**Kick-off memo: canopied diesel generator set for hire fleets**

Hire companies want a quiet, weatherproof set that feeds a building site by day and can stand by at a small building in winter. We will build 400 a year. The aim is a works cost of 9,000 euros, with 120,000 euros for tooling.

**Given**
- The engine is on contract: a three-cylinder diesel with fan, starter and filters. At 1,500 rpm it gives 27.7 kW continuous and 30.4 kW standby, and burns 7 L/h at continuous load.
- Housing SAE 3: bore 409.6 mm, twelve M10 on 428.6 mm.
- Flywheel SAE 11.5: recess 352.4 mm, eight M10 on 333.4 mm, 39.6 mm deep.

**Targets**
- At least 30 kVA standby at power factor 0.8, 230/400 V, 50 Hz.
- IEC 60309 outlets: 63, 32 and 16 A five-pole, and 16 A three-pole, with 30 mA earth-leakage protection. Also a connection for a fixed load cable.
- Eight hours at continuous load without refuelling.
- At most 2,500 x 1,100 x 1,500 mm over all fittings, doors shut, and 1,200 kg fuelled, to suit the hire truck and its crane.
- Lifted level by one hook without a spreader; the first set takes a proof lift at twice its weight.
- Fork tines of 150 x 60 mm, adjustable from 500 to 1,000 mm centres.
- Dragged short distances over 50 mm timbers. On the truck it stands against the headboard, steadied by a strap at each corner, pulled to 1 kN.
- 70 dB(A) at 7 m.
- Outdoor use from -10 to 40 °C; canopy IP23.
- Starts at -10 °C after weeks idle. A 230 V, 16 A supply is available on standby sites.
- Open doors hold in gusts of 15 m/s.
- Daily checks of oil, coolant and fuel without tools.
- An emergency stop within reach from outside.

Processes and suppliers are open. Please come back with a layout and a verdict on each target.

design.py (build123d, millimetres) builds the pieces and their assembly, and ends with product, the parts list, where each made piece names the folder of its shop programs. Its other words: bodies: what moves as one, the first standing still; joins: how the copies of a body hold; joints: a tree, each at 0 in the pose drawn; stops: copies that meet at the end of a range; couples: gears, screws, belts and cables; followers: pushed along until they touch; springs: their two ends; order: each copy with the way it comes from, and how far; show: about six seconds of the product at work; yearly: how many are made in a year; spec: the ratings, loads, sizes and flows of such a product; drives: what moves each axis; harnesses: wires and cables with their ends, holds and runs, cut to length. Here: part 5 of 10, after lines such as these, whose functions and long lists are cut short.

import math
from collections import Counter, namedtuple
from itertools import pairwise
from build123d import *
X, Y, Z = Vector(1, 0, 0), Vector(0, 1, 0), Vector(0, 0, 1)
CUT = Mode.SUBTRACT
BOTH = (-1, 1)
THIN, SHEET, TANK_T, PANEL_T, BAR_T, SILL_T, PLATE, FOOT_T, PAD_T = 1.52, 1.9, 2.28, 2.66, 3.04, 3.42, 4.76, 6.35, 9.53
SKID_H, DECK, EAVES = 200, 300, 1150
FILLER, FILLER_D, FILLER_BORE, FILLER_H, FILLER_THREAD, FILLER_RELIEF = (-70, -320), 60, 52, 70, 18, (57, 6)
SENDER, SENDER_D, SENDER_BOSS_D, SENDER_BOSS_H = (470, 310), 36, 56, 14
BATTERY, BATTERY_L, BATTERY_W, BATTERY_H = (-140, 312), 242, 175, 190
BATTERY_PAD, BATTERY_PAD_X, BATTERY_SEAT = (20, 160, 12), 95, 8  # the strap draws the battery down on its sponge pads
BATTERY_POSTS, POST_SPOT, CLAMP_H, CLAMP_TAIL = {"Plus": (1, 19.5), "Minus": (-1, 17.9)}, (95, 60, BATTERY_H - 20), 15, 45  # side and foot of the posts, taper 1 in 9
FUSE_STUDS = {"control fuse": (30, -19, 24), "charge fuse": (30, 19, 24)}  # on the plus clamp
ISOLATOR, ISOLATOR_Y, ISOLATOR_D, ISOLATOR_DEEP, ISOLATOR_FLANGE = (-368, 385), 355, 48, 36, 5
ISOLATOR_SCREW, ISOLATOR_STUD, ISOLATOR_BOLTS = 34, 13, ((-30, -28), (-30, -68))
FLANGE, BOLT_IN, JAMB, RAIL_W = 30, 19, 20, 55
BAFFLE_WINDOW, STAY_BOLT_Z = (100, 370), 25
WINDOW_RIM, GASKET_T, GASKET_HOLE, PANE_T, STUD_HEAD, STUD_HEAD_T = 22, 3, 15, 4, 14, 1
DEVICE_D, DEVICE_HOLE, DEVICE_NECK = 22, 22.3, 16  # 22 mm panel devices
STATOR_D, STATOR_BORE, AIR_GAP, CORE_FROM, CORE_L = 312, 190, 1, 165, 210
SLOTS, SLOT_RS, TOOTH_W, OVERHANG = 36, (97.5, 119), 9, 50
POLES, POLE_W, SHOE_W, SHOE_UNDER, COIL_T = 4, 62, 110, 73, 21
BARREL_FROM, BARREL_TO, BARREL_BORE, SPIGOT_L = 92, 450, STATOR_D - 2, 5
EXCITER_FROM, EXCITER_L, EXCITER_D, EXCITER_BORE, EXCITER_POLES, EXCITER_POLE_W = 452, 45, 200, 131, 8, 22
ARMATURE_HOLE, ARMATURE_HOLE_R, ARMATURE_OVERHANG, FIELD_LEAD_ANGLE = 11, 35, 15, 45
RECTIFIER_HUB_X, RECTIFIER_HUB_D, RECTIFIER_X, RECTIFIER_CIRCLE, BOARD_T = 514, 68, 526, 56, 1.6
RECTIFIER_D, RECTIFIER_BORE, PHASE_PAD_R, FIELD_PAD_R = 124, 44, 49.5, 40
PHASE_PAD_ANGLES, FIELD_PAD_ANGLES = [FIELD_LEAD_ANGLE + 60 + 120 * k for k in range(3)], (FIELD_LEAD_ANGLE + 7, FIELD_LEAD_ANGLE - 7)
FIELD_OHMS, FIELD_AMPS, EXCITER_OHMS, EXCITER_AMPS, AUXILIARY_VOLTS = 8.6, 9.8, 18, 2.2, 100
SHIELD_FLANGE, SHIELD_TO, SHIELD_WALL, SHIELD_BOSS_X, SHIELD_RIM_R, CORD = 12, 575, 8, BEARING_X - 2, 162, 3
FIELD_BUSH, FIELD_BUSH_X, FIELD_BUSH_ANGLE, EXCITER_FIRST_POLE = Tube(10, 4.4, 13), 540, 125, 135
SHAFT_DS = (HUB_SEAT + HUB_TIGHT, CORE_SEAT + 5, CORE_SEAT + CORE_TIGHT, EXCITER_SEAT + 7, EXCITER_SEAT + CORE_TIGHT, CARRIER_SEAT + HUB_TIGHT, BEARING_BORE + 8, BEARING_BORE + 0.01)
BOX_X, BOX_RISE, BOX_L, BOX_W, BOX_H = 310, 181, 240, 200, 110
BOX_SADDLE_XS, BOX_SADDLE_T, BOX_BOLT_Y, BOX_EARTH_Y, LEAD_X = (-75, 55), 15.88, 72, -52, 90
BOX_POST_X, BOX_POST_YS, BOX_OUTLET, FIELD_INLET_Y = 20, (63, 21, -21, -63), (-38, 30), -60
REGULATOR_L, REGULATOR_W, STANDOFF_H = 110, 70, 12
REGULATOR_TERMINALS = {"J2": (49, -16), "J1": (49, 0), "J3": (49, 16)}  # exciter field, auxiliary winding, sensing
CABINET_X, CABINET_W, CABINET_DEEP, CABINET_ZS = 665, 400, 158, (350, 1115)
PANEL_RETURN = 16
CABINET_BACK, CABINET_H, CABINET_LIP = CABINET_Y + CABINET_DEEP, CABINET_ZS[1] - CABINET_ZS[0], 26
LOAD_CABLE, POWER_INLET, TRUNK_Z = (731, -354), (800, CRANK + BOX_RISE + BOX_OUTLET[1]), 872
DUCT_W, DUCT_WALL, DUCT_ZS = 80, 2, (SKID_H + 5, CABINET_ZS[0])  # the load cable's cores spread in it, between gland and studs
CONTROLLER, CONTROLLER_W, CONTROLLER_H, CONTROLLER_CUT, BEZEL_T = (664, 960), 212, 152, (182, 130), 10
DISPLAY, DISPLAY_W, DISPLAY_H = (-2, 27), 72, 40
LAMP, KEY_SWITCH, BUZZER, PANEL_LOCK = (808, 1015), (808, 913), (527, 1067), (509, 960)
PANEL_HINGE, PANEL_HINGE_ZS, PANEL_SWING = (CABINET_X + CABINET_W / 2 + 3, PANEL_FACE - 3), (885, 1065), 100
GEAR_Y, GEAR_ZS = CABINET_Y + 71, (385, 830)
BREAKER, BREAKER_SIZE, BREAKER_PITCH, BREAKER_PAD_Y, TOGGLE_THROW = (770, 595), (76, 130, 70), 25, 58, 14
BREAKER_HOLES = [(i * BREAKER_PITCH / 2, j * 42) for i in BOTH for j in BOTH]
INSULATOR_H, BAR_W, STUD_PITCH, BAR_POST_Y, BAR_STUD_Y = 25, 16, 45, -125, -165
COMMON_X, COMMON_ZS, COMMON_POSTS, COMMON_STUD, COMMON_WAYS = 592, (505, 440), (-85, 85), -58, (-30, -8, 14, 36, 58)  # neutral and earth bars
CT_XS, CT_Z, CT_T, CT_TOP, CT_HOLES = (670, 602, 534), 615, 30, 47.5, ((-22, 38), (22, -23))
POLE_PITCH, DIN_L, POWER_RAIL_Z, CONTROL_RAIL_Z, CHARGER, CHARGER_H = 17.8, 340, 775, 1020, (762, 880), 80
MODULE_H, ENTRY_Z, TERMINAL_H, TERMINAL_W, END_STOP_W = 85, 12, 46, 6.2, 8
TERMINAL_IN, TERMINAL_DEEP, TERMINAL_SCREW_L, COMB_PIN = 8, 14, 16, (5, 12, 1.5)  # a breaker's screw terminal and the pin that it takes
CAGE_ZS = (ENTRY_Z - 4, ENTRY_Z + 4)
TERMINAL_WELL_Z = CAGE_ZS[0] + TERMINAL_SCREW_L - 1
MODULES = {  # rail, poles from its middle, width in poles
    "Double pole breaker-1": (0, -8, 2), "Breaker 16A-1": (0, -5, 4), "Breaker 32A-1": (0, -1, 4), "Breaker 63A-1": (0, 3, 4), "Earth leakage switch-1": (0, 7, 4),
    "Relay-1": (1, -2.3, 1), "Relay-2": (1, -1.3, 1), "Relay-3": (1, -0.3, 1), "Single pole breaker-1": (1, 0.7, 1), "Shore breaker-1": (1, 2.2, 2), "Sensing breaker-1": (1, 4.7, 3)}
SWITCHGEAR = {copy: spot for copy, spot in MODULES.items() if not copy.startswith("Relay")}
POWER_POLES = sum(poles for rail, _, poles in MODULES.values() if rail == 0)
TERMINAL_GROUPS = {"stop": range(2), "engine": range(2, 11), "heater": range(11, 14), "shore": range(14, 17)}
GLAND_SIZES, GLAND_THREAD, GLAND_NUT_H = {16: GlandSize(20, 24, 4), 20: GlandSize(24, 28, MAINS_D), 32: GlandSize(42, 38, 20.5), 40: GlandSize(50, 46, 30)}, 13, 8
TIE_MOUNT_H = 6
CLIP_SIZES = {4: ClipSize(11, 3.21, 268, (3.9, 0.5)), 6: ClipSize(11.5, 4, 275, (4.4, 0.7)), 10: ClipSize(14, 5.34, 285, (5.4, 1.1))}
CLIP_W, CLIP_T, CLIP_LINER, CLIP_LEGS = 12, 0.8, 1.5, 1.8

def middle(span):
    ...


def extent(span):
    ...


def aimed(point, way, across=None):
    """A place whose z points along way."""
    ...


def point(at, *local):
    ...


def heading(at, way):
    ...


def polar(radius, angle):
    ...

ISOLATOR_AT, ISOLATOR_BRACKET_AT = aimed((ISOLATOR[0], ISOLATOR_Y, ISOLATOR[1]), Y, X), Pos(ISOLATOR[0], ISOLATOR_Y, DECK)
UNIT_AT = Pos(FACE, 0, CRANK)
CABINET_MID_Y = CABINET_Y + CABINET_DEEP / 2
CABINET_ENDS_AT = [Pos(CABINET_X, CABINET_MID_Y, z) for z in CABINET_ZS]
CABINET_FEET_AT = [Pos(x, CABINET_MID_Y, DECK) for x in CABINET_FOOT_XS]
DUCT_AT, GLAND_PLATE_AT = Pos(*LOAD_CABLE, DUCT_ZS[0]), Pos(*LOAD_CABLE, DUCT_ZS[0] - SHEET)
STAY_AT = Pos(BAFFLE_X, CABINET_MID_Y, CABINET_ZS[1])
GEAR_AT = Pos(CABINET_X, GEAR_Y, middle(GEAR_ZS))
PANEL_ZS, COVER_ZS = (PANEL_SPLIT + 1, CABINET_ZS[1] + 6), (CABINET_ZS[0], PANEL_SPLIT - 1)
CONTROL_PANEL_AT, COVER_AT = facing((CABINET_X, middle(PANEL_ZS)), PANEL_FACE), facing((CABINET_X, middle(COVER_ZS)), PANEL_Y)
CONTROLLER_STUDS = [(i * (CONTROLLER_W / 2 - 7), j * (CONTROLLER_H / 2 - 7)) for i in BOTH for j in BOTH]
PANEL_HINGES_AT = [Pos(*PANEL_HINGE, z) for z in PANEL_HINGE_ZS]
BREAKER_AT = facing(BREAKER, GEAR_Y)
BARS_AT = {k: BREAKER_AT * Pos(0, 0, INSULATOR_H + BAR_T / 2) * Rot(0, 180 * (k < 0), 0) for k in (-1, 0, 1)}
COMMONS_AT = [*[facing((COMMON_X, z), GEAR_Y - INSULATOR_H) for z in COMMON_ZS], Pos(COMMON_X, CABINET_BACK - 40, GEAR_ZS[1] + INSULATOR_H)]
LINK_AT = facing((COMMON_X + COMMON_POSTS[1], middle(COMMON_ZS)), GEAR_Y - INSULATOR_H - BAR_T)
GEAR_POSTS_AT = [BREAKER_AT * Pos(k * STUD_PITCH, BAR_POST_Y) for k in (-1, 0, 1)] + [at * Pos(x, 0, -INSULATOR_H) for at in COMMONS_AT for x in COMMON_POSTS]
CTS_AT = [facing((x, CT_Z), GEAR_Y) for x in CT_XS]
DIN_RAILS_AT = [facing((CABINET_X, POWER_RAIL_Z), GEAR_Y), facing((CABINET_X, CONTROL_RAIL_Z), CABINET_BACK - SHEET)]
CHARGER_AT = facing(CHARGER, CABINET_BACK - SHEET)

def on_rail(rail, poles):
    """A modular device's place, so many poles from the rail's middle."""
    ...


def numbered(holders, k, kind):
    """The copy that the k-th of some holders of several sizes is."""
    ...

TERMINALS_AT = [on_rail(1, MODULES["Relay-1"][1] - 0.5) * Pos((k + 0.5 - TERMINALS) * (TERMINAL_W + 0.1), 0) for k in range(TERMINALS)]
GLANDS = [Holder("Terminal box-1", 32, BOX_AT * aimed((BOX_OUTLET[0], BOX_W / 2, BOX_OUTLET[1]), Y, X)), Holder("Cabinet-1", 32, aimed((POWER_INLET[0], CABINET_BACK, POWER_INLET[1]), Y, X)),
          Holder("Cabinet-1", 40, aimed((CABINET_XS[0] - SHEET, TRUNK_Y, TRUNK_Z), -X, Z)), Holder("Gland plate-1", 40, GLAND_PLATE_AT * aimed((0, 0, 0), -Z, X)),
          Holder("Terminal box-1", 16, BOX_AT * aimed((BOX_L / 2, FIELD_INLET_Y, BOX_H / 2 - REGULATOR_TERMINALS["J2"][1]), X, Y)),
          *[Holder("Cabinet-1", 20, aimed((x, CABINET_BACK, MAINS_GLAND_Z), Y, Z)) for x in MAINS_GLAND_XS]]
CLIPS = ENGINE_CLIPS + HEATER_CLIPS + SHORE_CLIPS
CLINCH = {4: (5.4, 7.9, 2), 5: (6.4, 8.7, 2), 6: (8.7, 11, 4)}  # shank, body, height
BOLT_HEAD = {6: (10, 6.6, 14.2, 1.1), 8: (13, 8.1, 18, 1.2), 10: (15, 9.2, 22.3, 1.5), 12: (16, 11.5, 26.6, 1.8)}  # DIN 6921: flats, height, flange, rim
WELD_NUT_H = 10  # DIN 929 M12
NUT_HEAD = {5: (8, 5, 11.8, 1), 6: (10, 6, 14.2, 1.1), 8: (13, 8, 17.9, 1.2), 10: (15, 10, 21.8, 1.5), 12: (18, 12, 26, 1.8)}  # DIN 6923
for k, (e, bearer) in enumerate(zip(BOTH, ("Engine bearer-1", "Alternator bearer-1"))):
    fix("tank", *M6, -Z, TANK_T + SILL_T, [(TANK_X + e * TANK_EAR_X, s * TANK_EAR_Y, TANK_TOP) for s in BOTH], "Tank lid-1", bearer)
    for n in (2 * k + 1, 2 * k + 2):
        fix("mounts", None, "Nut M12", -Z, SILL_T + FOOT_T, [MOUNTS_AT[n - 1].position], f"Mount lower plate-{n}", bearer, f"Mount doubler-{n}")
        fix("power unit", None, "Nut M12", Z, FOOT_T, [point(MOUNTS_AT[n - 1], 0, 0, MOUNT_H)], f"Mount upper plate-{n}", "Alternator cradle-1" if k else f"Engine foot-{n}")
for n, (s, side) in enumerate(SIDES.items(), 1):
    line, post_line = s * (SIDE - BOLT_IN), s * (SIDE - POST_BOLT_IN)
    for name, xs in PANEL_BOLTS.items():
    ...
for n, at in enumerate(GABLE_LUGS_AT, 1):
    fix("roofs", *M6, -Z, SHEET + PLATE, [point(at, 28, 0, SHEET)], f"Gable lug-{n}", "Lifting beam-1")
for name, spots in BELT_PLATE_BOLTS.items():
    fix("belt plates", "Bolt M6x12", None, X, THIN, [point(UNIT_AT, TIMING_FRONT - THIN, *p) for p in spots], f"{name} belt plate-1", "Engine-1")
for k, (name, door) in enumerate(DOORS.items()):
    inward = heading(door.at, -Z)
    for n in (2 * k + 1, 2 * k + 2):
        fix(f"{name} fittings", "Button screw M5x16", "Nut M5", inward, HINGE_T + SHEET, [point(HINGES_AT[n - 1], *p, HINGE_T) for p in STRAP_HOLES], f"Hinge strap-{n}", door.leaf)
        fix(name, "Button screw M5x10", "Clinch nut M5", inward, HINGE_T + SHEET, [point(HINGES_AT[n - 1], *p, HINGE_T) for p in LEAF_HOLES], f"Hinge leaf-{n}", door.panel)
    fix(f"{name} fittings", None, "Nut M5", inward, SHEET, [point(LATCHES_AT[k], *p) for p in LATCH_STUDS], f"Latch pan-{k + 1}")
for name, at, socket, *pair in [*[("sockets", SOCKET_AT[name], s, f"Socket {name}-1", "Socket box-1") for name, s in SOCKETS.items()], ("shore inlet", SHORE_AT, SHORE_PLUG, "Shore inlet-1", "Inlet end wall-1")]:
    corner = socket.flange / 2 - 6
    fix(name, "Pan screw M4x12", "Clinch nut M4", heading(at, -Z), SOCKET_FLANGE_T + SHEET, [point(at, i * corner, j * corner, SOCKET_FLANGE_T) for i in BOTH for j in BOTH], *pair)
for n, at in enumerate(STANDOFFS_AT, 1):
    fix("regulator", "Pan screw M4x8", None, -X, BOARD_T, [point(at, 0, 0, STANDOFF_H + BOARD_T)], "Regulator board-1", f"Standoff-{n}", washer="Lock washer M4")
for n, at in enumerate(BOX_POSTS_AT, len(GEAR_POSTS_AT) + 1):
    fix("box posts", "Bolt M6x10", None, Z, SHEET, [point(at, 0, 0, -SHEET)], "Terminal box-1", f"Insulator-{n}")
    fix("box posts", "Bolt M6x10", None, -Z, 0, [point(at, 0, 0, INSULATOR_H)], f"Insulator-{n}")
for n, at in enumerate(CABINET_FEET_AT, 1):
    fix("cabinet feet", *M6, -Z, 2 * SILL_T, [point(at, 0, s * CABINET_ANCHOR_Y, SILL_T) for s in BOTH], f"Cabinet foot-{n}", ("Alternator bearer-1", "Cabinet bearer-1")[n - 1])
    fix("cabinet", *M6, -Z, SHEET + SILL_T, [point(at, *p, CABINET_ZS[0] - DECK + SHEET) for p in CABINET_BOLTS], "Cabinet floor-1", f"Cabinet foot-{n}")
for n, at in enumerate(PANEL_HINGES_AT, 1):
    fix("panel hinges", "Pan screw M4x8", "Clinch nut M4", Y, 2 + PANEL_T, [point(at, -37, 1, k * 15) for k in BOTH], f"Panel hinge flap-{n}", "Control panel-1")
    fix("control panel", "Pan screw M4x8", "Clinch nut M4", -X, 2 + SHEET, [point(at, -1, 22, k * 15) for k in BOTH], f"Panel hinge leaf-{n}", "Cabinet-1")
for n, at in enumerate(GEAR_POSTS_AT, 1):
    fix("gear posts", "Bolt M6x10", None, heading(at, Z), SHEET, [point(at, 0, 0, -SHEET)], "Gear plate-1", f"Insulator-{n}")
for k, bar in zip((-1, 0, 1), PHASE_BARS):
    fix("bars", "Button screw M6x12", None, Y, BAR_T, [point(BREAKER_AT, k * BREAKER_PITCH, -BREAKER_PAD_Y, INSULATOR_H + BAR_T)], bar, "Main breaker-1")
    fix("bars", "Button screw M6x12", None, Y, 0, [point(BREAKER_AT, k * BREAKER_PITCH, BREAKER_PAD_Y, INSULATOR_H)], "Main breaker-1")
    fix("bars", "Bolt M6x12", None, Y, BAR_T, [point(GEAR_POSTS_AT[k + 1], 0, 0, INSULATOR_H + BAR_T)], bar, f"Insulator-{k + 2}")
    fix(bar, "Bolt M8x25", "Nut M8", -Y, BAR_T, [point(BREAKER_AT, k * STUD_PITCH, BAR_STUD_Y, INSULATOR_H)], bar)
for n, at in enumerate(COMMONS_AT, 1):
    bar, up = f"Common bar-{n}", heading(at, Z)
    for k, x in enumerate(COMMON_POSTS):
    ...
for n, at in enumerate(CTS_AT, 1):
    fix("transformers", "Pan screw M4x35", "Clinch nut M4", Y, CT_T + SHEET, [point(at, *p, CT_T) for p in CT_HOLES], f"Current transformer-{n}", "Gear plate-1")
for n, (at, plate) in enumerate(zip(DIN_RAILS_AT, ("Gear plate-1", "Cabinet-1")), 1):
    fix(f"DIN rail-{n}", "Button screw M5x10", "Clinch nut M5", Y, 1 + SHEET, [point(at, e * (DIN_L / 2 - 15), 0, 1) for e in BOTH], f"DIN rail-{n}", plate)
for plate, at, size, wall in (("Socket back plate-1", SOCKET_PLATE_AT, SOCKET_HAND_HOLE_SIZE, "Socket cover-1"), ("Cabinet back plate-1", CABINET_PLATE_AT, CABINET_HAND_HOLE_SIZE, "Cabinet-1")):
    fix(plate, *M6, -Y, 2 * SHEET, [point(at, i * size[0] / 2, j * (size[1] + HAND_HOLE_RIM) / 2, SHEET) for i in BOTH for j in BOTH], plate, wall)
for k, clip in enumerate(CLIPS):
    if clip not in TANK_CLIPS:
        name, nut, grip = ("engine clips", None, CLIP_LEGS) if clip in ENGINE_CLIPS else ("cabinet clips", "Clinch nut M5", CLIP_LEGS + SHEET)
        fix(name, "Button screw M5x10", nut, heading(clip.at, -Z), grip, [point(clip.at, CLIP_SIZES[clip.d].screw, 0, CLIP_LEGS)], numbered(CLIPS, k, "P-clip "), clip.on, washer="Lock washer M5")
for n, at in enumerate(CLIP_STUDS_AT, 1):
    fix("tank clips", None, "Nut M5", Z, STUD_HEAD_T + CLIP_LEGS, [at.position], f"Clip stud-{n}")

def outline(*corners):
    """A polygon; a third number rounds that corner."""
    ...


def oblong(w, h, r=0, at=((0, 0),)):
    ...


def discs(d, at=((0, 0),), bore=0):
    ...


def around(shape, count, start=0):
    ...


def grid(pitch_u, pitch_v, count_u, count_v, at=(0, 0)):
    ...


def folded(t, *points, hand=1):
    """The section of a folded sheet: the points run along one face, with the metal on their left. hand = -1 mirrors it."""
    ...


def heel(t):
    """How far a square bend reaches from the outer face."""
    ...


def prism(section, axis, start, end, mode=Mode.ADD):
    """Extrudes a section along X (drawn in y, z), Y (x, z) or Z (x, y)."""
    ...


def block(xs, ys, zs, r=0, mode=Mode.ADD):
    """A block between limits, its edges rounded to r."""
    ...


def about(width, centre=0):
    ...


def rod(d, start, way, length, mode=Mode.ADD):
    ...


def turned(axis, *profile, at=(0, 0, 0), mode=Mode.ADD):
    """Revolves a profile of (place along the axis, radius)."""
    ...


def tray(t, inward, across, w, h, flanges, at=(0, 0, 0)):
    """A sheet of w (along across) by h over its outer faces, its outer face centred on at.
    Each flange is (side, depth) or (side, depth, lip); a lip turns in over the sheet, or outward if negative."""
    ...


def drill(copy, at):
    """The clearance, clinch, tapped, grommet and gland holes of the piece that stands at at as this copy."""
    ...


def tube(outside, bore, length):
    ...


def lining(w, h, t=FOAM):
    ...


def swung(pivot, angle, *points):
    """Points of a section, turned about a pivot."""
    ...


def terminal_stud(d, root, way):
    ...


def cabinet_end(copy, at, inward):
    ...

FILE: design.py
def make_cabinet_floor():
    clear = DUCT_W - 2 * DUCT_WALL
    with BuildPart() as part:
        add(cabinet_end("Cabinet floor-1", CABINET_ENDS_AT[0], Z))
        prism(oblong(clear, clear, DUCT_WALL, [(LOAD_CABLE[0] - CABINET_X, LOAD_CABLE[1] - CABINET_MID_Y)]), Z, 0, SHEET, CUT)
    return part.part


def make_cable_duct():
    with BuildPart() as part:
        with BuildSketch():
            RectangleRounded(DUCT_W, DUCT_W, 2 * DUCT_WALL)
            RectangleRounded(DUCT_W - 2 * DUCT_WALL, DUCT_W - 2 * DUCT_WALL, DUCT_WALL, mode=CUT)
        extrude(amount=extent(DUCT_ZS))
    return part.part


def make_gland_plate():
    with BuildPart() as part:
        prism(oblong(DUCT_W + 6, DUCT_W + 6, 6), Z, 0, SHEET)
        drill("Gland plate-1", GLAND_PLATE_AT)
    return part.part


def make_cabinet_top():
    return cabinet_end("Cabinet top-1", CABINET_ENDS_AT[1], -Z)


def make_cabinet_foot():
    high = CABINET_ZS[0] - DECK
    with BuildPart() as part:
        prism(folded(SILL_T, (-56, high - SILL_T), (-24, high - SILL_T), (-24, 0), (14, 0)), Y, *about(CABINET_DEEP - 18))
        drill("Cabinet foot-1", CABINET_FEET_AT[0])
    return part.part


def make_cabinet_stay():
    with BuildPart() as part:
        prism(folded(SILL_T, (-75, 0), (0, 0), (0, STAY_BOLT_Z + 15)), Y, *about(50))
        drill("Cabinet stay-1", STAY_AT)
    return part.part


def make_gear_plate():
    with BuildPart() as part:
        tray(SHEET, Y, X, CABINET_W - 2 * CABINET_LIP - 4, extent(GEAR_ZS), [(Z * k, CABINET_BACK - SHEET - GEAR_Y, FLANGE) for k in BOTH])
        prism(discs(30, [(x - CABINET_X, CT_Z - middle(GEAR_ZS)) for x in CT_XS]), Y, 0, SHEET, CUT)
        drill("Gear plate-1", GEAR_AT)
    return part.part


def make_breaker_cover():
    z = middle(COVER_ZS)
    with BuildPart() as part:
        prism(oblong(CABINET_W - 4, extent(COVER_ZS), 3), Z, -SHEET, 0)
        prism(oblong(POWER_POLES * POLE_PITCH + 4, 46, 1, [(0, POWER_RAIL_Z - z)]), Z, -SHEET, 0, CUT)
        prism(oblong(30, 50, 3, [(BREAKER[0] - CABINET_X, BREAKER[1] - z)]), Z, -SHEET, 0, CUT)
        drill("Breaker cover-1", COVER_AT)
    return part.part


def make_control_panel():
    """Its upper edge is folded over the cabinet's top, its lower edge in between the cabinet's lips."""
    low, between = -extent(PANEL_ZS) / 2, CABINET_W / 2 - CABINET_LIP - 3
    controller, lock, *devices = ((x - CABINET_X, z - middle(PANEL_ZS)) for x, z in (CONTROLLER, PANEL_LOCK, LAMP, KEY_SWITCH, BUZZER))
    with BuildPart() as part:
        tray(PANEL_T, -Z, X, CABINET_W - 4, extent(PANEL_ZS), [(Y, PANEL_RETURN), (-Y, PANEL_RETURN)])
        for e in BOTH:
            block((e * between, e * CABINET_W), (low, low + heel(PANEL_T) + 2), (-PANEL_RETURN, 0), mode=CUT)
        prism(oblong(*CONTROLLER_CUT, 1, [controller]), Z, -PANEL_T, 0, CUT)
        prism(discs(DEVICE_HOLE, devices), Z, -PANEL_T, 0, CUT)
        prism(discs(16.2, [lock]), Z, -PANEL_T, 0, CUT)
        drill("Control panel-1", CONTROL_PANEL_AT)
    return part.part


def make_panel_hinge_leaf():
    with BuildPart() as part:
        block((-3, -1), (6, 30), about(50))
        for s in BOTH:
            block((-3, -1), (0, 6), (s * 12.2, s * 25))
            prism(discs(8), Z, s * 12.2, s * 25)
            prism(outline((0, 0), *swung((0, 0), PANEL_SWING, (-8, 1), (-8, -2), (0, -3))), Z, s * 12.2, s * 25)
        prism(discs(4), Z, *about(50))
        drill("Panel hinge leaf-1", PANEL_HINGES_AT[0])
    return part.part


def make_panel_hinge_flap():
    with BuildPart() as part:
        block((-44, -6), (1, 3), about(50))
        block((-6, 0), (1, 3), about(24))
        prism(discs(8), Z, *about(24))
        prism(discs(4.1), Z, *about(24), CUT)
        drill("Panel hinge flap-1", PANEL_HINGES_AT[0])
    return part.part


def make_lock_barrel():
    with BuildPart() as part:
        turned(Z, (-10, 5.05), (-10, 8), (0, 8), (0, 12), (4, 11, 1), (4, 5.05))
    return part.part


def make_lock_plug():
    with BuildPart() as part:
        turned(Z, (-13, 0), (-13, 5), (4.1, 5), (4.1, 8), (7, 8), (7, 0))
        block(about(6), about(28), (5, 20), 2)
    return part.part


def make_lock_cam():
    reach, grip = PANEL_LOCK[0] - CABINET_X + CABINET_W / 2 - 10, PANEL_T + SHEET
    with BuildPart() as part:
        prism(outline((8, -10.1), (-14, -10.1), (-17, -grip), (-reach, -grip), (-reach, -grip - 2.5), (-18.5, -grip - 2.5), (-15.5, -12.6), (8, -12.6)), Y, *about(16))
        rod(10, (0, 0, -13), Z, 4, CUT)
    return part.part


def make_controller():
    with BuildPart() as part:
        prism(oblong(CONTROLLER_W, CONTROLLER_H, 8), Z, 0, BEZEL_T)
        chamfer(part.edges().group_by(Axis.Z)[-1], 3)
        prism(oblong(CONTROLLER_W - 18, CONTROLLER_H - 18, 4), Z, BEZEL_T - 1, BEZEL_T, CUT)
        prism(oblong(DISPLAY_W, DISPLAY_H, 2, [DISPLAY]), Z, BEZEL_T - 3, BEZEL_T, CUT)
        prism(oblong(CONTROLLER_CUT[0] - 1, CONTROLLER_CUT[1] - 1, 3), Z, -32, 0)
        prism(oblong(150, 12, at=grid(0, 90, 1, 2)), Z, -42, -32)  # terminal strips
        prism(discs(5, CONTROLLER_STUDS), Z, -10, 0)
    return part.part


def make_controller_display():
    with BuildPart() as part:
        prism(oblong(DISPLAY_W, DISPLAY_H, 2), Z, 0, 2)
    return part.part


def make_controller_key(d):
    with BuildPart() as part:
        turned(Z, (0, 0), (0, d / 2), (2, d / 2, 1), (2, 0))
    return part.part


def make_alarm_lamp():
    with BuildPart() as part:
        turned(Z, (-42, 0), (-42, DEVICE_D / 2), (0, DEVICE_D / 2), (0, 14.5), (12, 14.5, 5), (12, 0))
    return part.part


def make_buzzer():
    with BuildPart() as part:
        turned(Z, (-42, 0), (-42, DEVICE_D / 2), (0, DEVICE_D / 2), (0, 15), (12, 15, 2), (12, 0))
        prism(around(discs(3, [(7, 0)]), 6), Z, 9, 12, CUT)
    return part.part


def make_key_switch():
    with BuildPart() as part:
        turned(Z, (-DEVICE_NECK, 0), (-DEVICE_NECK, DEVICE_D / 2), (0, DEVICE_D / 2), (0, 15), (9, 15, 2), (9, 7.05), (-6, 7.05), (-6, 0))
    return part.part


def make_switch_key():
    with BuildPart() as part:
        rod(14, (0, 0, -6), Z, 16)
        prism(outline((-4, 9), (4, 9), (4, 15), (11, 17, 2), (11, 34, 6), (-11, 34, 6), (-11, 17, 2), (-4, 15)), X, *about(2.5))
    return part.part


def make_main_breaker():
    w, h, deep = BREAKER_SIZE
    with BuildPart() as part:
        prism(oblong(w, h, 2), Z, 0, deep)
        prism(oblong(17.5, 29, at=grid(BREAKER_PITCH, h, 3, 2)), Z, INSULATOR_H, deep, CUT)
        prism(discs(11, BREAKER_HOLES), Z, INSULATOR_H, deep, CUT)
        prism(oblong(12.7, 13 + TOGGLE_THROW), Z, deep - 12, deep, CUT)
        prism(oblong(18.2, 13 + TOGGLE_THROW), Z, deep - 12, deep - 7.8, CUT)
        drill("Main breaker-1", BREAKER_AT)
    return part.part


def make_breaker_toggle():
    with BuildPart() as part:
        prism(outline((-6.5, -12), (6.5, -12), (6.5, 22, 3), (-6.5, 22, 3)), X, *about(12.5))
        block(about(18), about(13), (-12, -8))
    return part.part


def make_insulator():
    with BuildPart() as part:
        turned(Z, (0, 3), (0, 11), (7, 11), (9, 14), (INSULATOR_H - 9, 14), (INSULATOR_H - 7, 11), (INSULATOR_H, 11), (INSULATOR_H, 3), (INSULATOR_H - 11, 3), (INSULATOR_H - 11, 0), (9, 0), (9, 3))
    return part.part


def phase_bar(copy, k):
    spine = [(abs(k) * BREAKER_PITCH, 7 - BREAKER_PAD_Y), (abs(k) * BREAKER_PITCH, -70), (abs(k) * STUD_PITCH, BAR_POST_Y + 18), (abs(k) * STUD_PITCH, BAR_STUD_Y)]
    with BuildPart() as part:
        prism(outline(*[(x - BAR_W / 2, y) for x, y in spine], *[(x + BAR_W / 2, y) for x, y in spine[::-1]]), Z, *about(BAR_T))
        prism(oblong(24, 26, 4, spine[-1:]), Z, *about(BAR_T))  # pad for an M8 lug
        drill(copy, BARS_AT[k])
    return part.part


def make_outer_phase_bar():
    return phase_bar("Outer phase bar-1", -1)


def make_middle_phase_bar():
    return phase_bar("Middle phase bar-1", 0)


def make_common_bar():
    with BuildPart() as part:
        prism(oblong(extent(COMMON_POSTS) + 22, 22, 2), Z, 0, BAR_T)
        drill("Common bar-1", COMMONS_AT[0])
    return part.part


def make_neutral_link():
    with BuildPart() as part:
        prism(oblong(BAR_W, 22 - extent(COMMON_ZS), 2), Z, 0, BAR_T)
        drill("Neutral link-1", LINK_AT)
    return part.part


def make_current_transformer():
    with BuildPart() as part:
        prism(oblong(60, 79, 5, [(0, CT_TOP - 79 / 2)]), Z, 0, CT_T)
        rod(24, (0, 0, 0), Z, CT_T, CUT)
        drill("Current transformer-1", CTS_AT[0])
    return part.part


def make_din_rail():
    half = [(13.5, 0), (13.5, 6.5), (17.5, 6.5), (17.5, 7.5), (12.5, 7.5), (12.5, 1)]  # EN 60715, 35 x 7.5
    with BuildPart() as part:
        prism(outline(*half, *[(-y, z) for y, z in half[::-1]]), X, *about(DIN_L))
        drill("DIN rail-1", DIN_RAILS_AT[0])
    return part.part


def make_rail_device(width, high=MODULE_H, shoulder=49.5, deep=73.5, nose=45, toggle=True):
    half = [(17.6, 5.5), (17.6, 4.3), (16, 4.3), (16, 3), (18, 0), (high / 2, 0), (high / 2, shoulder), (nose / 2, shoulder), (nose / 2, deep)]  # foot for the 35 rail
    with BuildPart() as part:
        prism(outline(*half, *[(-y, z) for y, z in half[::-1]]), X, *about(width))
        if toggle:
            block(about(width - 6), (-10, -2), (deep - 2, deep + 9), 1.5)
            poles = round(width / POLE_PITCH)
            lower, upper = (grid(POLE_PITCH, 0, poles, 1, (0, k * (high / 2 - TERMINAL_IN))) for k in BOTH)
            prism(discs(8, lower + upper), Z, TERMINAL_WELL_Z, shoulder, CUT)
            prism(discs(5, lower), Z, CAGE_ZS[1], shoulder, CUT)
            prism(oblong(8, 2 * TERMINAL_DEEP, at=[(x, -high / 2) for x, _ in lower]), Z, *CAGE_ZS, CUT)
            prism(oblong(8, 6, at=[(x, high / 2) for x, _ in upper]), Z, *CAGE_ZS, CUT)
    return part.part


def make_comb_busbar():
    foot, (wide, long, thick) = -MODULE_H / 2, COMB_PIN
    with BuildPart() as part:
        block(about(POWER_POLES * POLE_PITCH), (foot - 15, foot), (ENTRY_Z - 6, ENTRY_Z + 18), 1)
        prism(oblong(wide, long, at=grid(POLE_PITCH, 0, POWER_POLES, 1, (0, foot + long / 2))), Z, CAGE_ZS[0], CAGE_ZS[0] + thick)
    return part.part


def make_terminal_screw():
    with BuildPart() as part:
        turned(Z, (-TERMINAL_SCREW_L, 0), (-TERMINAL_SCREW_L, 2.5), (0, 2.5), (0, 3.7), (3.5, 3.7, 1), (3.5, 0))
        prism(around(oblong(5, 1), 4), Z, 1.5, 3.5, CUT)
    return part.part


def make_battery_charger():
    with BuildPart() as part:
        prism(oblong(148, 60, 4), Z, 0, 2)
        prism(oblong(120, CHARGER_H, 3), Z, 0, 45)
        prism(oblong(4, 60, at=grid(10, 0, 11, 1)), Z, 42, 45, CUT)
        drill("Battery charger-1", CHARGER_AT)
    return part.part


def make_grommet():
    with BuildPart() as part:
        turned(Z, (-3.5, 16, 1), (-3.5, 19.5), (-1.6, 21.5), (-SHEET / 2, 21.5), (-SHEET / 2, 20), (SHEET / 2, 20), (SHEET / 2, 23), (3.5, 23, 1), (3.5, 16, 1))
    return part.part


def make_gland(d):
    flats, high, cable = GLAND_SIZES[d]
    with BuildPart() as part:
        turned(Z, (-GLAND_THREAD, 0), (-GLAND_THREAD, d / 2), (0, d / 2), (0, flats / 2 - 1), (high, flats / 2 - 1, flats / 6), (high, 0))
        for span in ((0, high / 5), (0.3 * high, 0.64 * high)):  # body and dome nut
            prism(hexagon(flats), Z, *span)
        rod(cable, (0, 0, high), -Z, high + GLAND_THREAD, CUT)
        rod(cable + 3, (0, 0, high - 16), -Z, high + GLAND_THREAD, CUT)
    return part.part


def make_gland_nut(d):
    with BuildPart() as part:
        prism(hexagon(GLAND_SIZES[d].flats), Z, -GLAND_NUT_H, 0)
        rod(d, (0, 0, 0), -Z, GLAND_NUT_H, CUT)
    return part.part


def make_p_clip(d):
    loop, bend, end = d / 2 + CLIP_LINER + CLIP_T / 2, 1.5 + CLIP_T / 2, CLIP_SIZES[d].screw + 6  # to the middle of the band
    centre, upper = loop + CLIP_T / 2, CLIP_LEGS - CLIP_T / 2
    fall = math.degrees(math.asin((centre - upper - bend) / (loop + bend)))
    knee = polar(loop + bend, fall)[0]
    with BuildPart() as part:
        with BuildLine(Plane.XZ) as path:
            Line((end, CLIP_T / 2), (0, CLIP_T / 2))
            CenterArc((0, centre), loop, -90, -270 - fall)
            CenterArc((knee, upper + bend), bend, 180 - fall, 90 + fall)
            Line((knee, upper), (end, upper))
        with BuildSketch(Plane(origin=(end, 0, CLIP_T / 2), x_dir=Y, z_dir=-X)):
            Rectangle(CLIP_W, CLIP_T)
        sweep(path=path.line)
        with Locations((CLIP_SIZES[d].screw, 0)):
            Cylinder(5.3 / 2, 10, mode=CUT)
        fillet(part.edges().filter_by(Axis.Z).group_by(Axis.X)[-1], 0.4 * CLIP_W)
    return part.part


def make_p_clip_liner(d):
    with BuildPart() as part:
        with BuildSketch(Plane.YZ) as channel:  # grips the band's edges
            with Locations((0, CLIP_LINER / 2)):
                Rectangle(CLIP_W + 2.4, 2 * CLIP_T + CLIP_LINER)
            with Locations((0, CLIP_T / 2)):
                Rectangle(CLIP_W + 0.1, CLIP_T + 0.1, mode=CUT)
            with Locations((0, -0.5)):
                Rectangle(CLIP_W - 4, 1.2, mode=CUT)
        extrude(amount=CLIP_SIZES[d].run)
        revolve(channel.sketch, axis=Axis((0, 0, d / 2 + CLIP_LINER + CLIP_T), Y), revolution_arc=CLIP_SIZES[d].arc)
        split(bisect_by=Plane.XY)
    return part.part


def make_tie_mount():
    with BuildPart() as part:
        prism(oblong(19, 19, 2), Z, 0, 2)
        block(about(12), about(8), (2, TIE_MOUNT_H))
        block(about(6), about(8), (2, TIE_MOUNT_H - 1.5), mode=CUT)
    return part.part


# ---- Other bought parts
def make_battery():
    x, y, z = POST_SPOT
    with BuildPart() as part:
        block(about(BATTERY_L), about(BATTERY_W), (0, BATTERY_H), 3)
        for e, foot in BATTERY_POSTS.values():
            block((e * 62, e * BATTERY_L), (28, BATTERY_W), (z, BATTERY_H), mode=CUT)
            battery_post(foot, (e * x, y, z))
    return part.part


def make_battery_pad():
    return lining(*BATTERY_PAD)


def battery_post(foot, at, mode=Mode.ADD):
    turned(Z, (0, 0), (0, foot / 2), (17, (foot - 17 / 9) / 2), (17, 0), at=at, mode=mode)


def make_battery_clamp(name):
    with BuildPart() as part:
        prism(discs(29), Z, 0, CLAMP_H)
        block((-27, CLAMP_TAIL), about(16), (0, CLAMP_H))
        battery_post(BATTERY_POSTS[name][1], (0, 0, -1), CUT)
        block((-27, 0), about(3), (0, CLAMP_H), mode=CUT)
        rod(6, (-20, -16, CLAMP_H / 2), Y, 29)  # pinch bolt
        for s in BOTH:
            extrude(Plane((-20, s * 8, CLAMP_H / 2), z_dir=Y * s) * hexagon(10), amount=5)
        for x in (24, 37):  # the screws that clamp the cable
            prism(Pos(x, 0) * hexagon(8), Z, CLAMP_H, CLAMP_H + 4)
        if name == "Plus":
            for x, y, z in FUSE_STUDS.values():
                block((17, CLAMP_TAIL), about(24, y), (0, z), 1)
                terminal_stud(5, (x, y, z), Z)
    return part.part


def make_battery_isolator():
    with BuildPart() as part:
        prism(oblong(ISOLATOR_D + 8, 2 * ISOLATOR_SCREW + 16, 20), Z, 0, ISOLATOR_FLANGE)
        turned(Z, (-ISOLATOR_DEEP, 0), (-ISOLATOR_DEEP, ISOLATOR_D / 2, 2), (0, ISOLATOR_D / 2), (0, 13), (20, 13, 2), (20, 7.05), (-6, 7.05), (-6, 0))
        rod(14.1, (0, 0, 0), Z, ISOLATOR_FLANGE, CUT)
        for e in BOTH:
            terminal_stud(10, (e * ISOLATOR_STUD, 0, -ISOLATOR_DEEP), -Z)
        drill("Battery isolator-1", ISOLATOR_AT)
    return part.part


def make_isolator_key():
    with BuildPart() as part:
        turned(Z, (-6, 0), (-6, 7), (20.2, 7), (20.2, 10), (28, 10, 3), (28, 0))
        prism(oblong(48, 18, 6, [(0, 33)]), Y, *about(7))
    return part.part


def make_filler_cap():
    with BuildPart() as part:
        turned(Z, (-16, FILLER_D / 2), (-16, FILLER_D / 2 + 7), (8, FILLER_D / 2 + 7, 4), (8, 0), (0, 0), (0, FILLER_D / 2))
        prism(around(discs(10, [(FILLER_D / 2 + 10, 0)]), 10), Z, -16, 8, CUT)
    return part.part


def make_level_sender():
    with BuildPart() as part:
        turned(Z, (-150, 0), (-150, 7), (-140, 7), (-140, 15), (-115, 15), (-115, 7), (-12, 7), (-12, SENDER_D / 2), (0, SENDER_D / 2), (0, 26), (14, 26, 3), (14, 0))
        block((-40, -15), about(18), (1, 16), 1)  # Deutsch DT socket
    return part.part


def hexagon(flats):
    return outline(*[polar(flats / math.sqrt(3), 60 * k) for k in range(6)])


def make_drain_plug():
    with BuildPart() as part:
        turned(Z, (-12, 0), (-12, 8), (0, 8), (0, 10.5), (3, 10.5), (3, 0))
        prism(hexagon(8), Z, -4.5, 3, CUT)
    return part.part


def make_spring_pin(outside, bore, length):
    wall = (outside - bore) / 2
    with BuildPart() as part:
        with Locations((0, 0, -length / 2)):
            Cylinder(outside / 2, length)
            chamfer(part.edges().filter_by(GeomType.CIRCLE), wall, wall / 2)
            Cylinder(bore / 2, length, mode=CUT)
        block(about(0.6 * wall), (-outside, 0), (-length, 0), mode=CUT)
    return part.part


def make_weld_stud():
    with BuildPart() as part:
        turned(Z, (0, 0), (0, STUD_HEAD / 2), (STUD_HEAD_T, STUD_HEAD / 2), (STUD_HEAD_T, 2.5), (16, 2.5), (16, 0))
    return part.part


def make_standoff():
    return tube(7.1, 4, STANDOFF_H)


def flanged_hexagon(flats, high, flange, rim):
    prism(hexagon(flats), Z, 0, high)
    turned(Z, (0, 0), (0, flange / 2), (rim, flange / 2), (rim + 0.22 * (flange - flats), flats / 2 - 0.1), (rim, 0))


def make_bolt(d, length):
    with BuildPart() as part:
        flanged_hexagon(*BOLT_HEAD[d])
        rod(d, (0, 0, 0), -Z, length)
    return part.part


def make_nut(d):
    with BuildPart() as part:
        flanged_hexagon(*NUT_HEAD[d])
        rod(d, (0, 0, 0), Z, 2 * d, CUT)
    return part.part


def make_weld_nut():
    with BuildPart() as part:
        prism(hexagon(19), Z, 0, WELD_NUT_H)
        rod(12, (0, 0, 0), Z, WELD_NUT_H, CUT)
    return part.part


def make_cap_screw():
    with BuildPart() as part:
        turned(Z, (-20, 0), (-20, 5), (0, 5), (0, 8), (10, 8, 1), (10, 0))
        prism(hexagon(8), Z, 4.5, 10, CUT)
    return part.part


def make_button_screw(d, length):
    head, key = {5: (9.5, 3), 6: (10.5, 4)}[d]
    with BuildPart() as part:
        turned(Z, (-length, 0), (-length, d / 2), (0, d / 2), (0, head / 2), (0.25 * d, head / 2, 0.25 * d), (0.55 * d, 0.42 * d), (0.55 * d, 0))
        prism(hexagon(key), Z, 0.15 * d, d, CUT)
    return part.part


def make_pan_screw(d, length):
    head, high = {4: (8, 3.1), 5: (9.5, 3.7)}[d]
    with BuildPart() as part:
        turned(Z, (-length, 0), (-length, d / 2), (0, d / 2), (0, head / 2), (high, head / 2, 0.55 * high), (high, 0))
        prism(around(oblong(d, 1), 4), Z, high / 2, high, CUT)
    return part.part


def make_lock_washer(outside, bore, thick):
    with BuildPart() as part:
        prism(discs(outside, bore=bore), Z, 0, thick)
        prism(around(oblong(0.24 * outside, 0.16 * outside, at=[(outside / 2, 0)]), 8), Z, 0, thick, CUT)
    return part.part


def make_clinch_nut(d):
    shank, body, high = CLINCH[d]
    with BuildPart() as part:
        turned(Z, (-0.9, d / 2), (-0.9, shank / 2), (0, shank / 2), (0, body / 2), (high, body / 2), (high, d / 2))
    return part.part


# ---- Wiring
HARNESSES, TIES = [], []
AMPS, LINES, LINE_COLOURS, EARTH = 47.6, ("L1", "L2", "L3", "N"), ("brown", "black", "grey", "blue"), "green-yellow"
ENGINE_SIGNALS = {"OIL": "brown", "COOLANT": "blue", "CHARGING": "yellow", "LEVEL": "pink", "LEVEL return": "green"}


def plain(words):
    return {word: [round(c, 4) for c in value] if isinstance(value, Vector) else value for word, value in words.items()}

class Harness:
    """Places and ways are given in the frame at."""

    def __init__(self, name, after, at=Pos()):
        self.at, self.ends, self.holds, self.runs, self.wires, self.cables = at, {}, {}, [], [], []
        HARNESSES.append({"name": name, "after": after, "ends": self.ends, "holds": self.holds, "runs": self.runs, "wires": self.wires, "cables": self.cables})

    def placed(self, place, words):
        return plain({"at": point(self.at, *place), **{word: heading(self.at, value.normalized()) if isinstance(value, Vector) else value for word, value in words.items()}})

    def end(self, name, copy, by, place, out, **more):
        self.ends[name] = self.placed(place, {"on": copy, "by": by, "out": out, **more})
        return name

    def pad(self, name, board, reference, out, **more):
        self.ends[name] = plain({"board": board, "ref": reference, "out": heading(self.at, out), **more})
        return name

    def hold(self, name, place, way, **how):
        self.holds[name] = self.placed(place, {"along": way, **how})
        return name

    def place(self, name):
        return point(self.at.inverse(), *{**self.ends, **self.holds}[name]["at"])

    def over(self, name, z):
        return Vector(self.place(name).X, self.place(name).Y, z)

    def tie(self, copy, seat, normal, way, bundle):
        """A cable tie on a mount that is stuck to the copy."""
        TIES.append((copy, self.at * aimed(seat, normal, way)))
        return self.hold(f"tie {len(TIES)}", Vector(seat) + normal * (TIE_MOUNT_H + bundle / 2), way, tie=f"Tie mount-{len(TIES)}")

    def gland(self, k, **more):
        at = self.at.inverse() * GLANDS[k].at
        return self.hold(f"gland {k}", point(at, 0, 0, GLAND_SIZES[GLANDS[k].d].high - 8), heading(at, Z), by=numbered(GLANDS, k, "Gland M"), **more)

    def clip(self, clip):
        k = CLIPS.index(clip)
        return self.hold(f"clip {k}", point(clip.at, 0, 0, clip.d / 2 + CLIP_LINER + CLIP_T), heading(clip.at, Y), by=numbered(CLIPS, k, "P-clip liner "))

    def tap(self, way, corner, *stations, lead=17, **more):
        """A branch that leaves a trunk, which runs along way, round this corner. Returns the breakout."""
        breakout = self.hold(f"to {stations[-1]}", Vector(corner) - way * lead, way)
        self.dress(breakout, corner, *stations, **more)
        return breakout

    def dress(self, *stations, **more):
        self.run(*stations, dressed=True, **more)

    def run(self, *stations, length=0, **more):
        via = []
        for station, following in pairwise((*stations, None)):
            via += [station, *[length] * (following is not None)] if isinstance(station, str) else [[round(c, 1) for c in point(self.at, *station)]]
        self.runs.append({"via": via, **more})

    def straight(self, *stations):
        for start, end in pairwise(stations):
            self.run(start, end, length=round((self.place(end) - self.place(start)).length))

    def wire(self, net, start, end, size, amps=0):
        self.wires.append([net, *(pin if "." in pin else f"{pin}.1" for pin in (start, end)), size, *[amps] * bool(amps)])

    def chain(self, net, size, amps, *pins):
        for start, end in pairwise(pins):
            self.wire(net, start, end, size, amps)

    def single(self, net, size, amps, *stations):
        """One wire, bent by hand along its own way."""
        self.dress(*stations)
        self.wire(net, stations[0], stations[-1], size, amps)


def on_circle(x, radius, angle):
    return Vector(x, *polar(radius, angle))


def coil_links(links, leads, piece, count, x, radius, spread, size, amps, first_pole=90):
    """Joins the coils, which are all wound alike, finish to finish and start to start in turn, so that the poles are north and south in turn.
    The starts of the first and the last coil become ends of leads, and their angles are returned."""
    angles = {name: [first_pole + k * 360 / count + e * spread for k in range(count)] for name, e in (("start", -1), ("finish", 1))}
    for n in (1, count):
        leads.end(f"start {n}", f"{piece}-{n}", "lead", on_circle(x, radius, angles["start"][n - 1]), X)
    for n in range(1, count):
        name, lift = ("finish", 10) if n % 2 else ("start", 15)
        span = angles[name][n - 1:n + 1]
        near, far = (links.end(f"{name} {k}", f"{piece}-{k}", by, on_circle(x, radius, angle), X) for k, by, angle in zip((n, n + 1), ("lead", "solder"), span))
        bow = [on_circle(x + lift, r, angle) for r, angle in ((radius, span[0]), (radius + 10, middle(span)), (radius, span[1]))]
        links.single(f"{piece} link {n}", f"{size} white", amps, near, *bow, far)
    return angles["start"][0], angles["start"][-1] - 360


def rotor_wiring():
    h, size, shaft = Harness("Rotor", "Rectifier board-1", UNIT_AT), "1.5 mm2 PTFE", SHAFT_DS[3] / 2 + 1.2
    coil_end, tail_r, armature_end = CORE_FROM + CORE_L + 3 + COIL_T, 53, EXCITER_FROM + EXCITER_L + ARMATURE_OVERHANG
    tails = coil_links(h, h, "Field coil", POLES, coil_end, tail_r, 20, size, FIELD_AMPS)
    for n, (net, colour, coil, tail, angle, e) in enumerate(zip(("PLUS", "MINUS"), ("red", "black"), ("start 1", f"start {POLES}"), tails, FIELD_PAD_ANGLES, (1, -1)), 4):
        lane = FIELD_LEAD_ANGLE + 4 * e
        band = h.hold(f"band {n}", on_circle(coil_end + 30, shaft, lane), X, by="tape", on="Rotor shaft-1")
        through = [on_circle(x, r, lane) for x, r in ((EXCITER_FROM - 17, shaft), (EXCITER_FROM - 4, ARMATURE_HOLE_R), (armature_end - 10, ARMATURE_HOLE_R))]
        inward = on_circle(coil_end + 10, tail_r, tail), on_circle(coil_end + 12, middle((tail_r, shaft)), middle((tail, lane))), on_circle(coil_end + 14, shaft, lane)
        h.single(net, f"{size} {colour}", FIELD_AMPS, coil, *inward, band, *through, on_circle(RECTIFIER_HUB_X + 2, FIELD_PAD_R, angle), h.pad(net, "Rectifier board-1", f"J{n}", -X))
    for n, (phase, angle) in enumerate(zip("UVW", PHASE_PAD_ANGLES), 1):
        lead = h.end(f"armature {phase}", "Armature winding-1", "lead", on_circle(armature_end, PHASE_PAD_R, angle), X)
        h.single(phase, f"{size} yellow", round(0.82 * FIELD_AMPS), lead, h.pad(phase, "Rectifier board-1", f"J{n}", -X))


def stator_wiring():
    h, thin, tube_x = Harness("Stator", "@terminal box", UNIT_AT), "0.75 mm2 PTFE", BOX_X + LEAD_X
    post_top, crown, board_z, mouth_x = BOX_RISE + SHEET + INSULATOR_H, SLOT_RS[1] + 8, BOX_RISE + BOX_H / 2, BOX_X - BOX_L / 2 + STANDOFF_H + 6
    for n, (net, colour, y, spot) in enumerate(zip(LINES, LINE_COLOURS, BOX_POST_YS, ((-1, 10.5), (-8, 4.5), (-8, -4.5), (-1, -10.5))), len(GEAR_POSTS_AT) + 1):
        knee, post = Vector(tube_x + spot[0], spot[1], post_top + 3), Vector(BOX_X + BOX_POST_X, y, post_top)
        lug = h.end(f"post {net}", f"Insulator-{n}", "ring M6", post, knee - post - Z * 3, row=Z)
        h.single(net, f"10 mm2 silicone {colour}", AMPS, h.end(f"winding {net}", "Stator winding-1", "lead", (knee.X, knee.Y, crown), Z), knee, lug)
    field_z, supply_z, sense_z = (board_z - y for _, y in REGULATOR_TERMINALS.values())
    wall = SHEET - BOX_W / 2
    lane = wall + TIE_MOUNT_H + 2

    h.end("auxiliary", "Stator winding-1", "lead", (tube_x + 7, -6, crown + 1), Z, row=X)
    h.dress("auxiliary", (tube_x + 7, -6, supply_z), (tube_x + 7, lane, supply_z), h.tie("Terminal box-1", (BOX_X + 50, wall, supply_z), Y, X, 4), (mouth_x, lane, supply_z), h.pad("supply", "Regulator board-1", "J1", -Y), cover="sleeve")
    for pin, net in ((1, "Z2"), (2, "Z1")):
        h.wire(net, f"auxiliary.{pin}", f"supply.{pin}", f"{thin} yellow", EXCITER_AMPS)

    fork = Vector(mouth_x + 45, lane, sense_z)
    h.dress(h.hold("fork", fork, X), (mouth_x, lane, sense_z), h.pad("sensing", "Regulator board-1", "J3", -Y), cover="sleeve")
    for pin, k in ((2, 2), (1, 3)):
        post, out = Vector(BOX_X + BOX_POST_X, BOX_POST_YS[k], post_top), Vector(-1, -0.7, 0)
        h.dress(h.end(f"sense {LINES[k]}", f"Insulator-{len(GEAR_POSTS_AT) + k + 1}", "ring M6", post, out, row=Z), post + out * 22, post + out * 26 + Z * 22, fork + X * 15, "fork")
        h.wire(LINES[k], f"sense {LINES[k]}", f"sensing.{pin}", f"{thin} {LINE_COLOURS[k]}", 0.01)

    # The field leads run outside the barrel; loosed at the regulator, they come away with the end shield
    h = Harness("Exciter leads", "@terminal box", UNIT_AT)
    coil_end, tail_r, coils = EXCITER_FROM + EXCITER_L + 11, 77, ("start 1", f"start {EXCITER_POLES}")
    tails = coil_links(Harness("Exciter links", f"Exciter coil-{EXCITER_POLES}", UNIT_AT), h, "Exciter coil", EXCITER_POLES, coil_end, tail_r, 4.5, thin, EXCITER_AMPS, EXCITER_FIRST_POLE)
    outward, knee = on_circle(0, 1, FIELD_BUSH_ANGLE), on_circle(FIELD_BUSH_X, tail_r, FIELD_BUSH_ANGLE)
    pair, bush = h.hold("pair", knee + outward * 8, outward), h.hold("bush", on_circle(FIELD_BUSH_X, EXCITER_D / 2, FIELD_BUSH_ANGLE), outward, by="Field bush-1")
    for coil, tail in zip(coils, tails):
        h.dress(coil, on_circle(FIELD_BUSH_X - 12, tail_r, tail), knee, pair)
    drop = BARREL_TO + SHIELD_FLANGE + 12
    h.dress(pair, bush, on_circle(FIELD_BUSH_X, 130, FIELD_BUSH_ANGLE), (drop, FIELD_INLET_Y - 10, 130), (drop, FIELD_INLET_Y, field_z), h.gland(4), cover="sleeve")
    h.dress("gland 4", (tube_x - 5, FIELD_INLET_Y, field_z), (tube_x - 45, lane, field_z), h.tie("Terminal box-1", (BOX_X + 10, wall, field_z), Y, X, 4), (mouth_x, lane, field_z), h.pad("field", "Regulator board-1", "J2", -Y, fitted_in_place=True), cover="sleeve")
    h.wire("BUS", coils[0], "field.2", f"{thin} red", EXCITER_AMPS)
    h.wire("FIELD", coils[1], "field.1", f"{thin} black", EXCITER_AMPS)


def way_on_bar(h, name, n, x, out, bolt=5):
    """A ring under a screw of a common bar; out is given in the bar's own frame."""
    at = COMMONS_AT[n - 1]
    return h.end(name, f"Common bar-{n}", f"ring M{bolt}", point(at, x, 0, BAR_T), heading(at, out), row=heading(at, Z))


def module_end(h, copy, side, name=None):
    """The upper (1) or lower (-1) terminals of a device on a rail."""
    rail, place, _ = MODULES[copy]
    return h.end(name or f"{copy} {'top' if side > 0 else 'bottom'}", copy, "ferrule", point(on_rail(rail, place), 0, side * MODULE_H / 2, ENTRY_Z), Z * side, row=X, pitch=POLE_PITCH if copy in SWITCHGEAR else 8)


def terminals_end(h, name, side, *groups):
    """The upper (1) or lower (-1) side of neighbouring groups of rail terminals."""
    ways = [k for group in groups for k in TERMINAL_GROUPS[group]]
    place = sum((point(TERMINALS_AT[k], 0, side * TERMINAL_H / 2, ENTRY_Z) for k in ways), Vector()) / len(ways)
    return h.end(name, f"Rail terminal-{ways[len(ways) // 2] + 1}", "ferrule", place, Z * side, row=X, pitch=TERMINAL_W + 0.1)
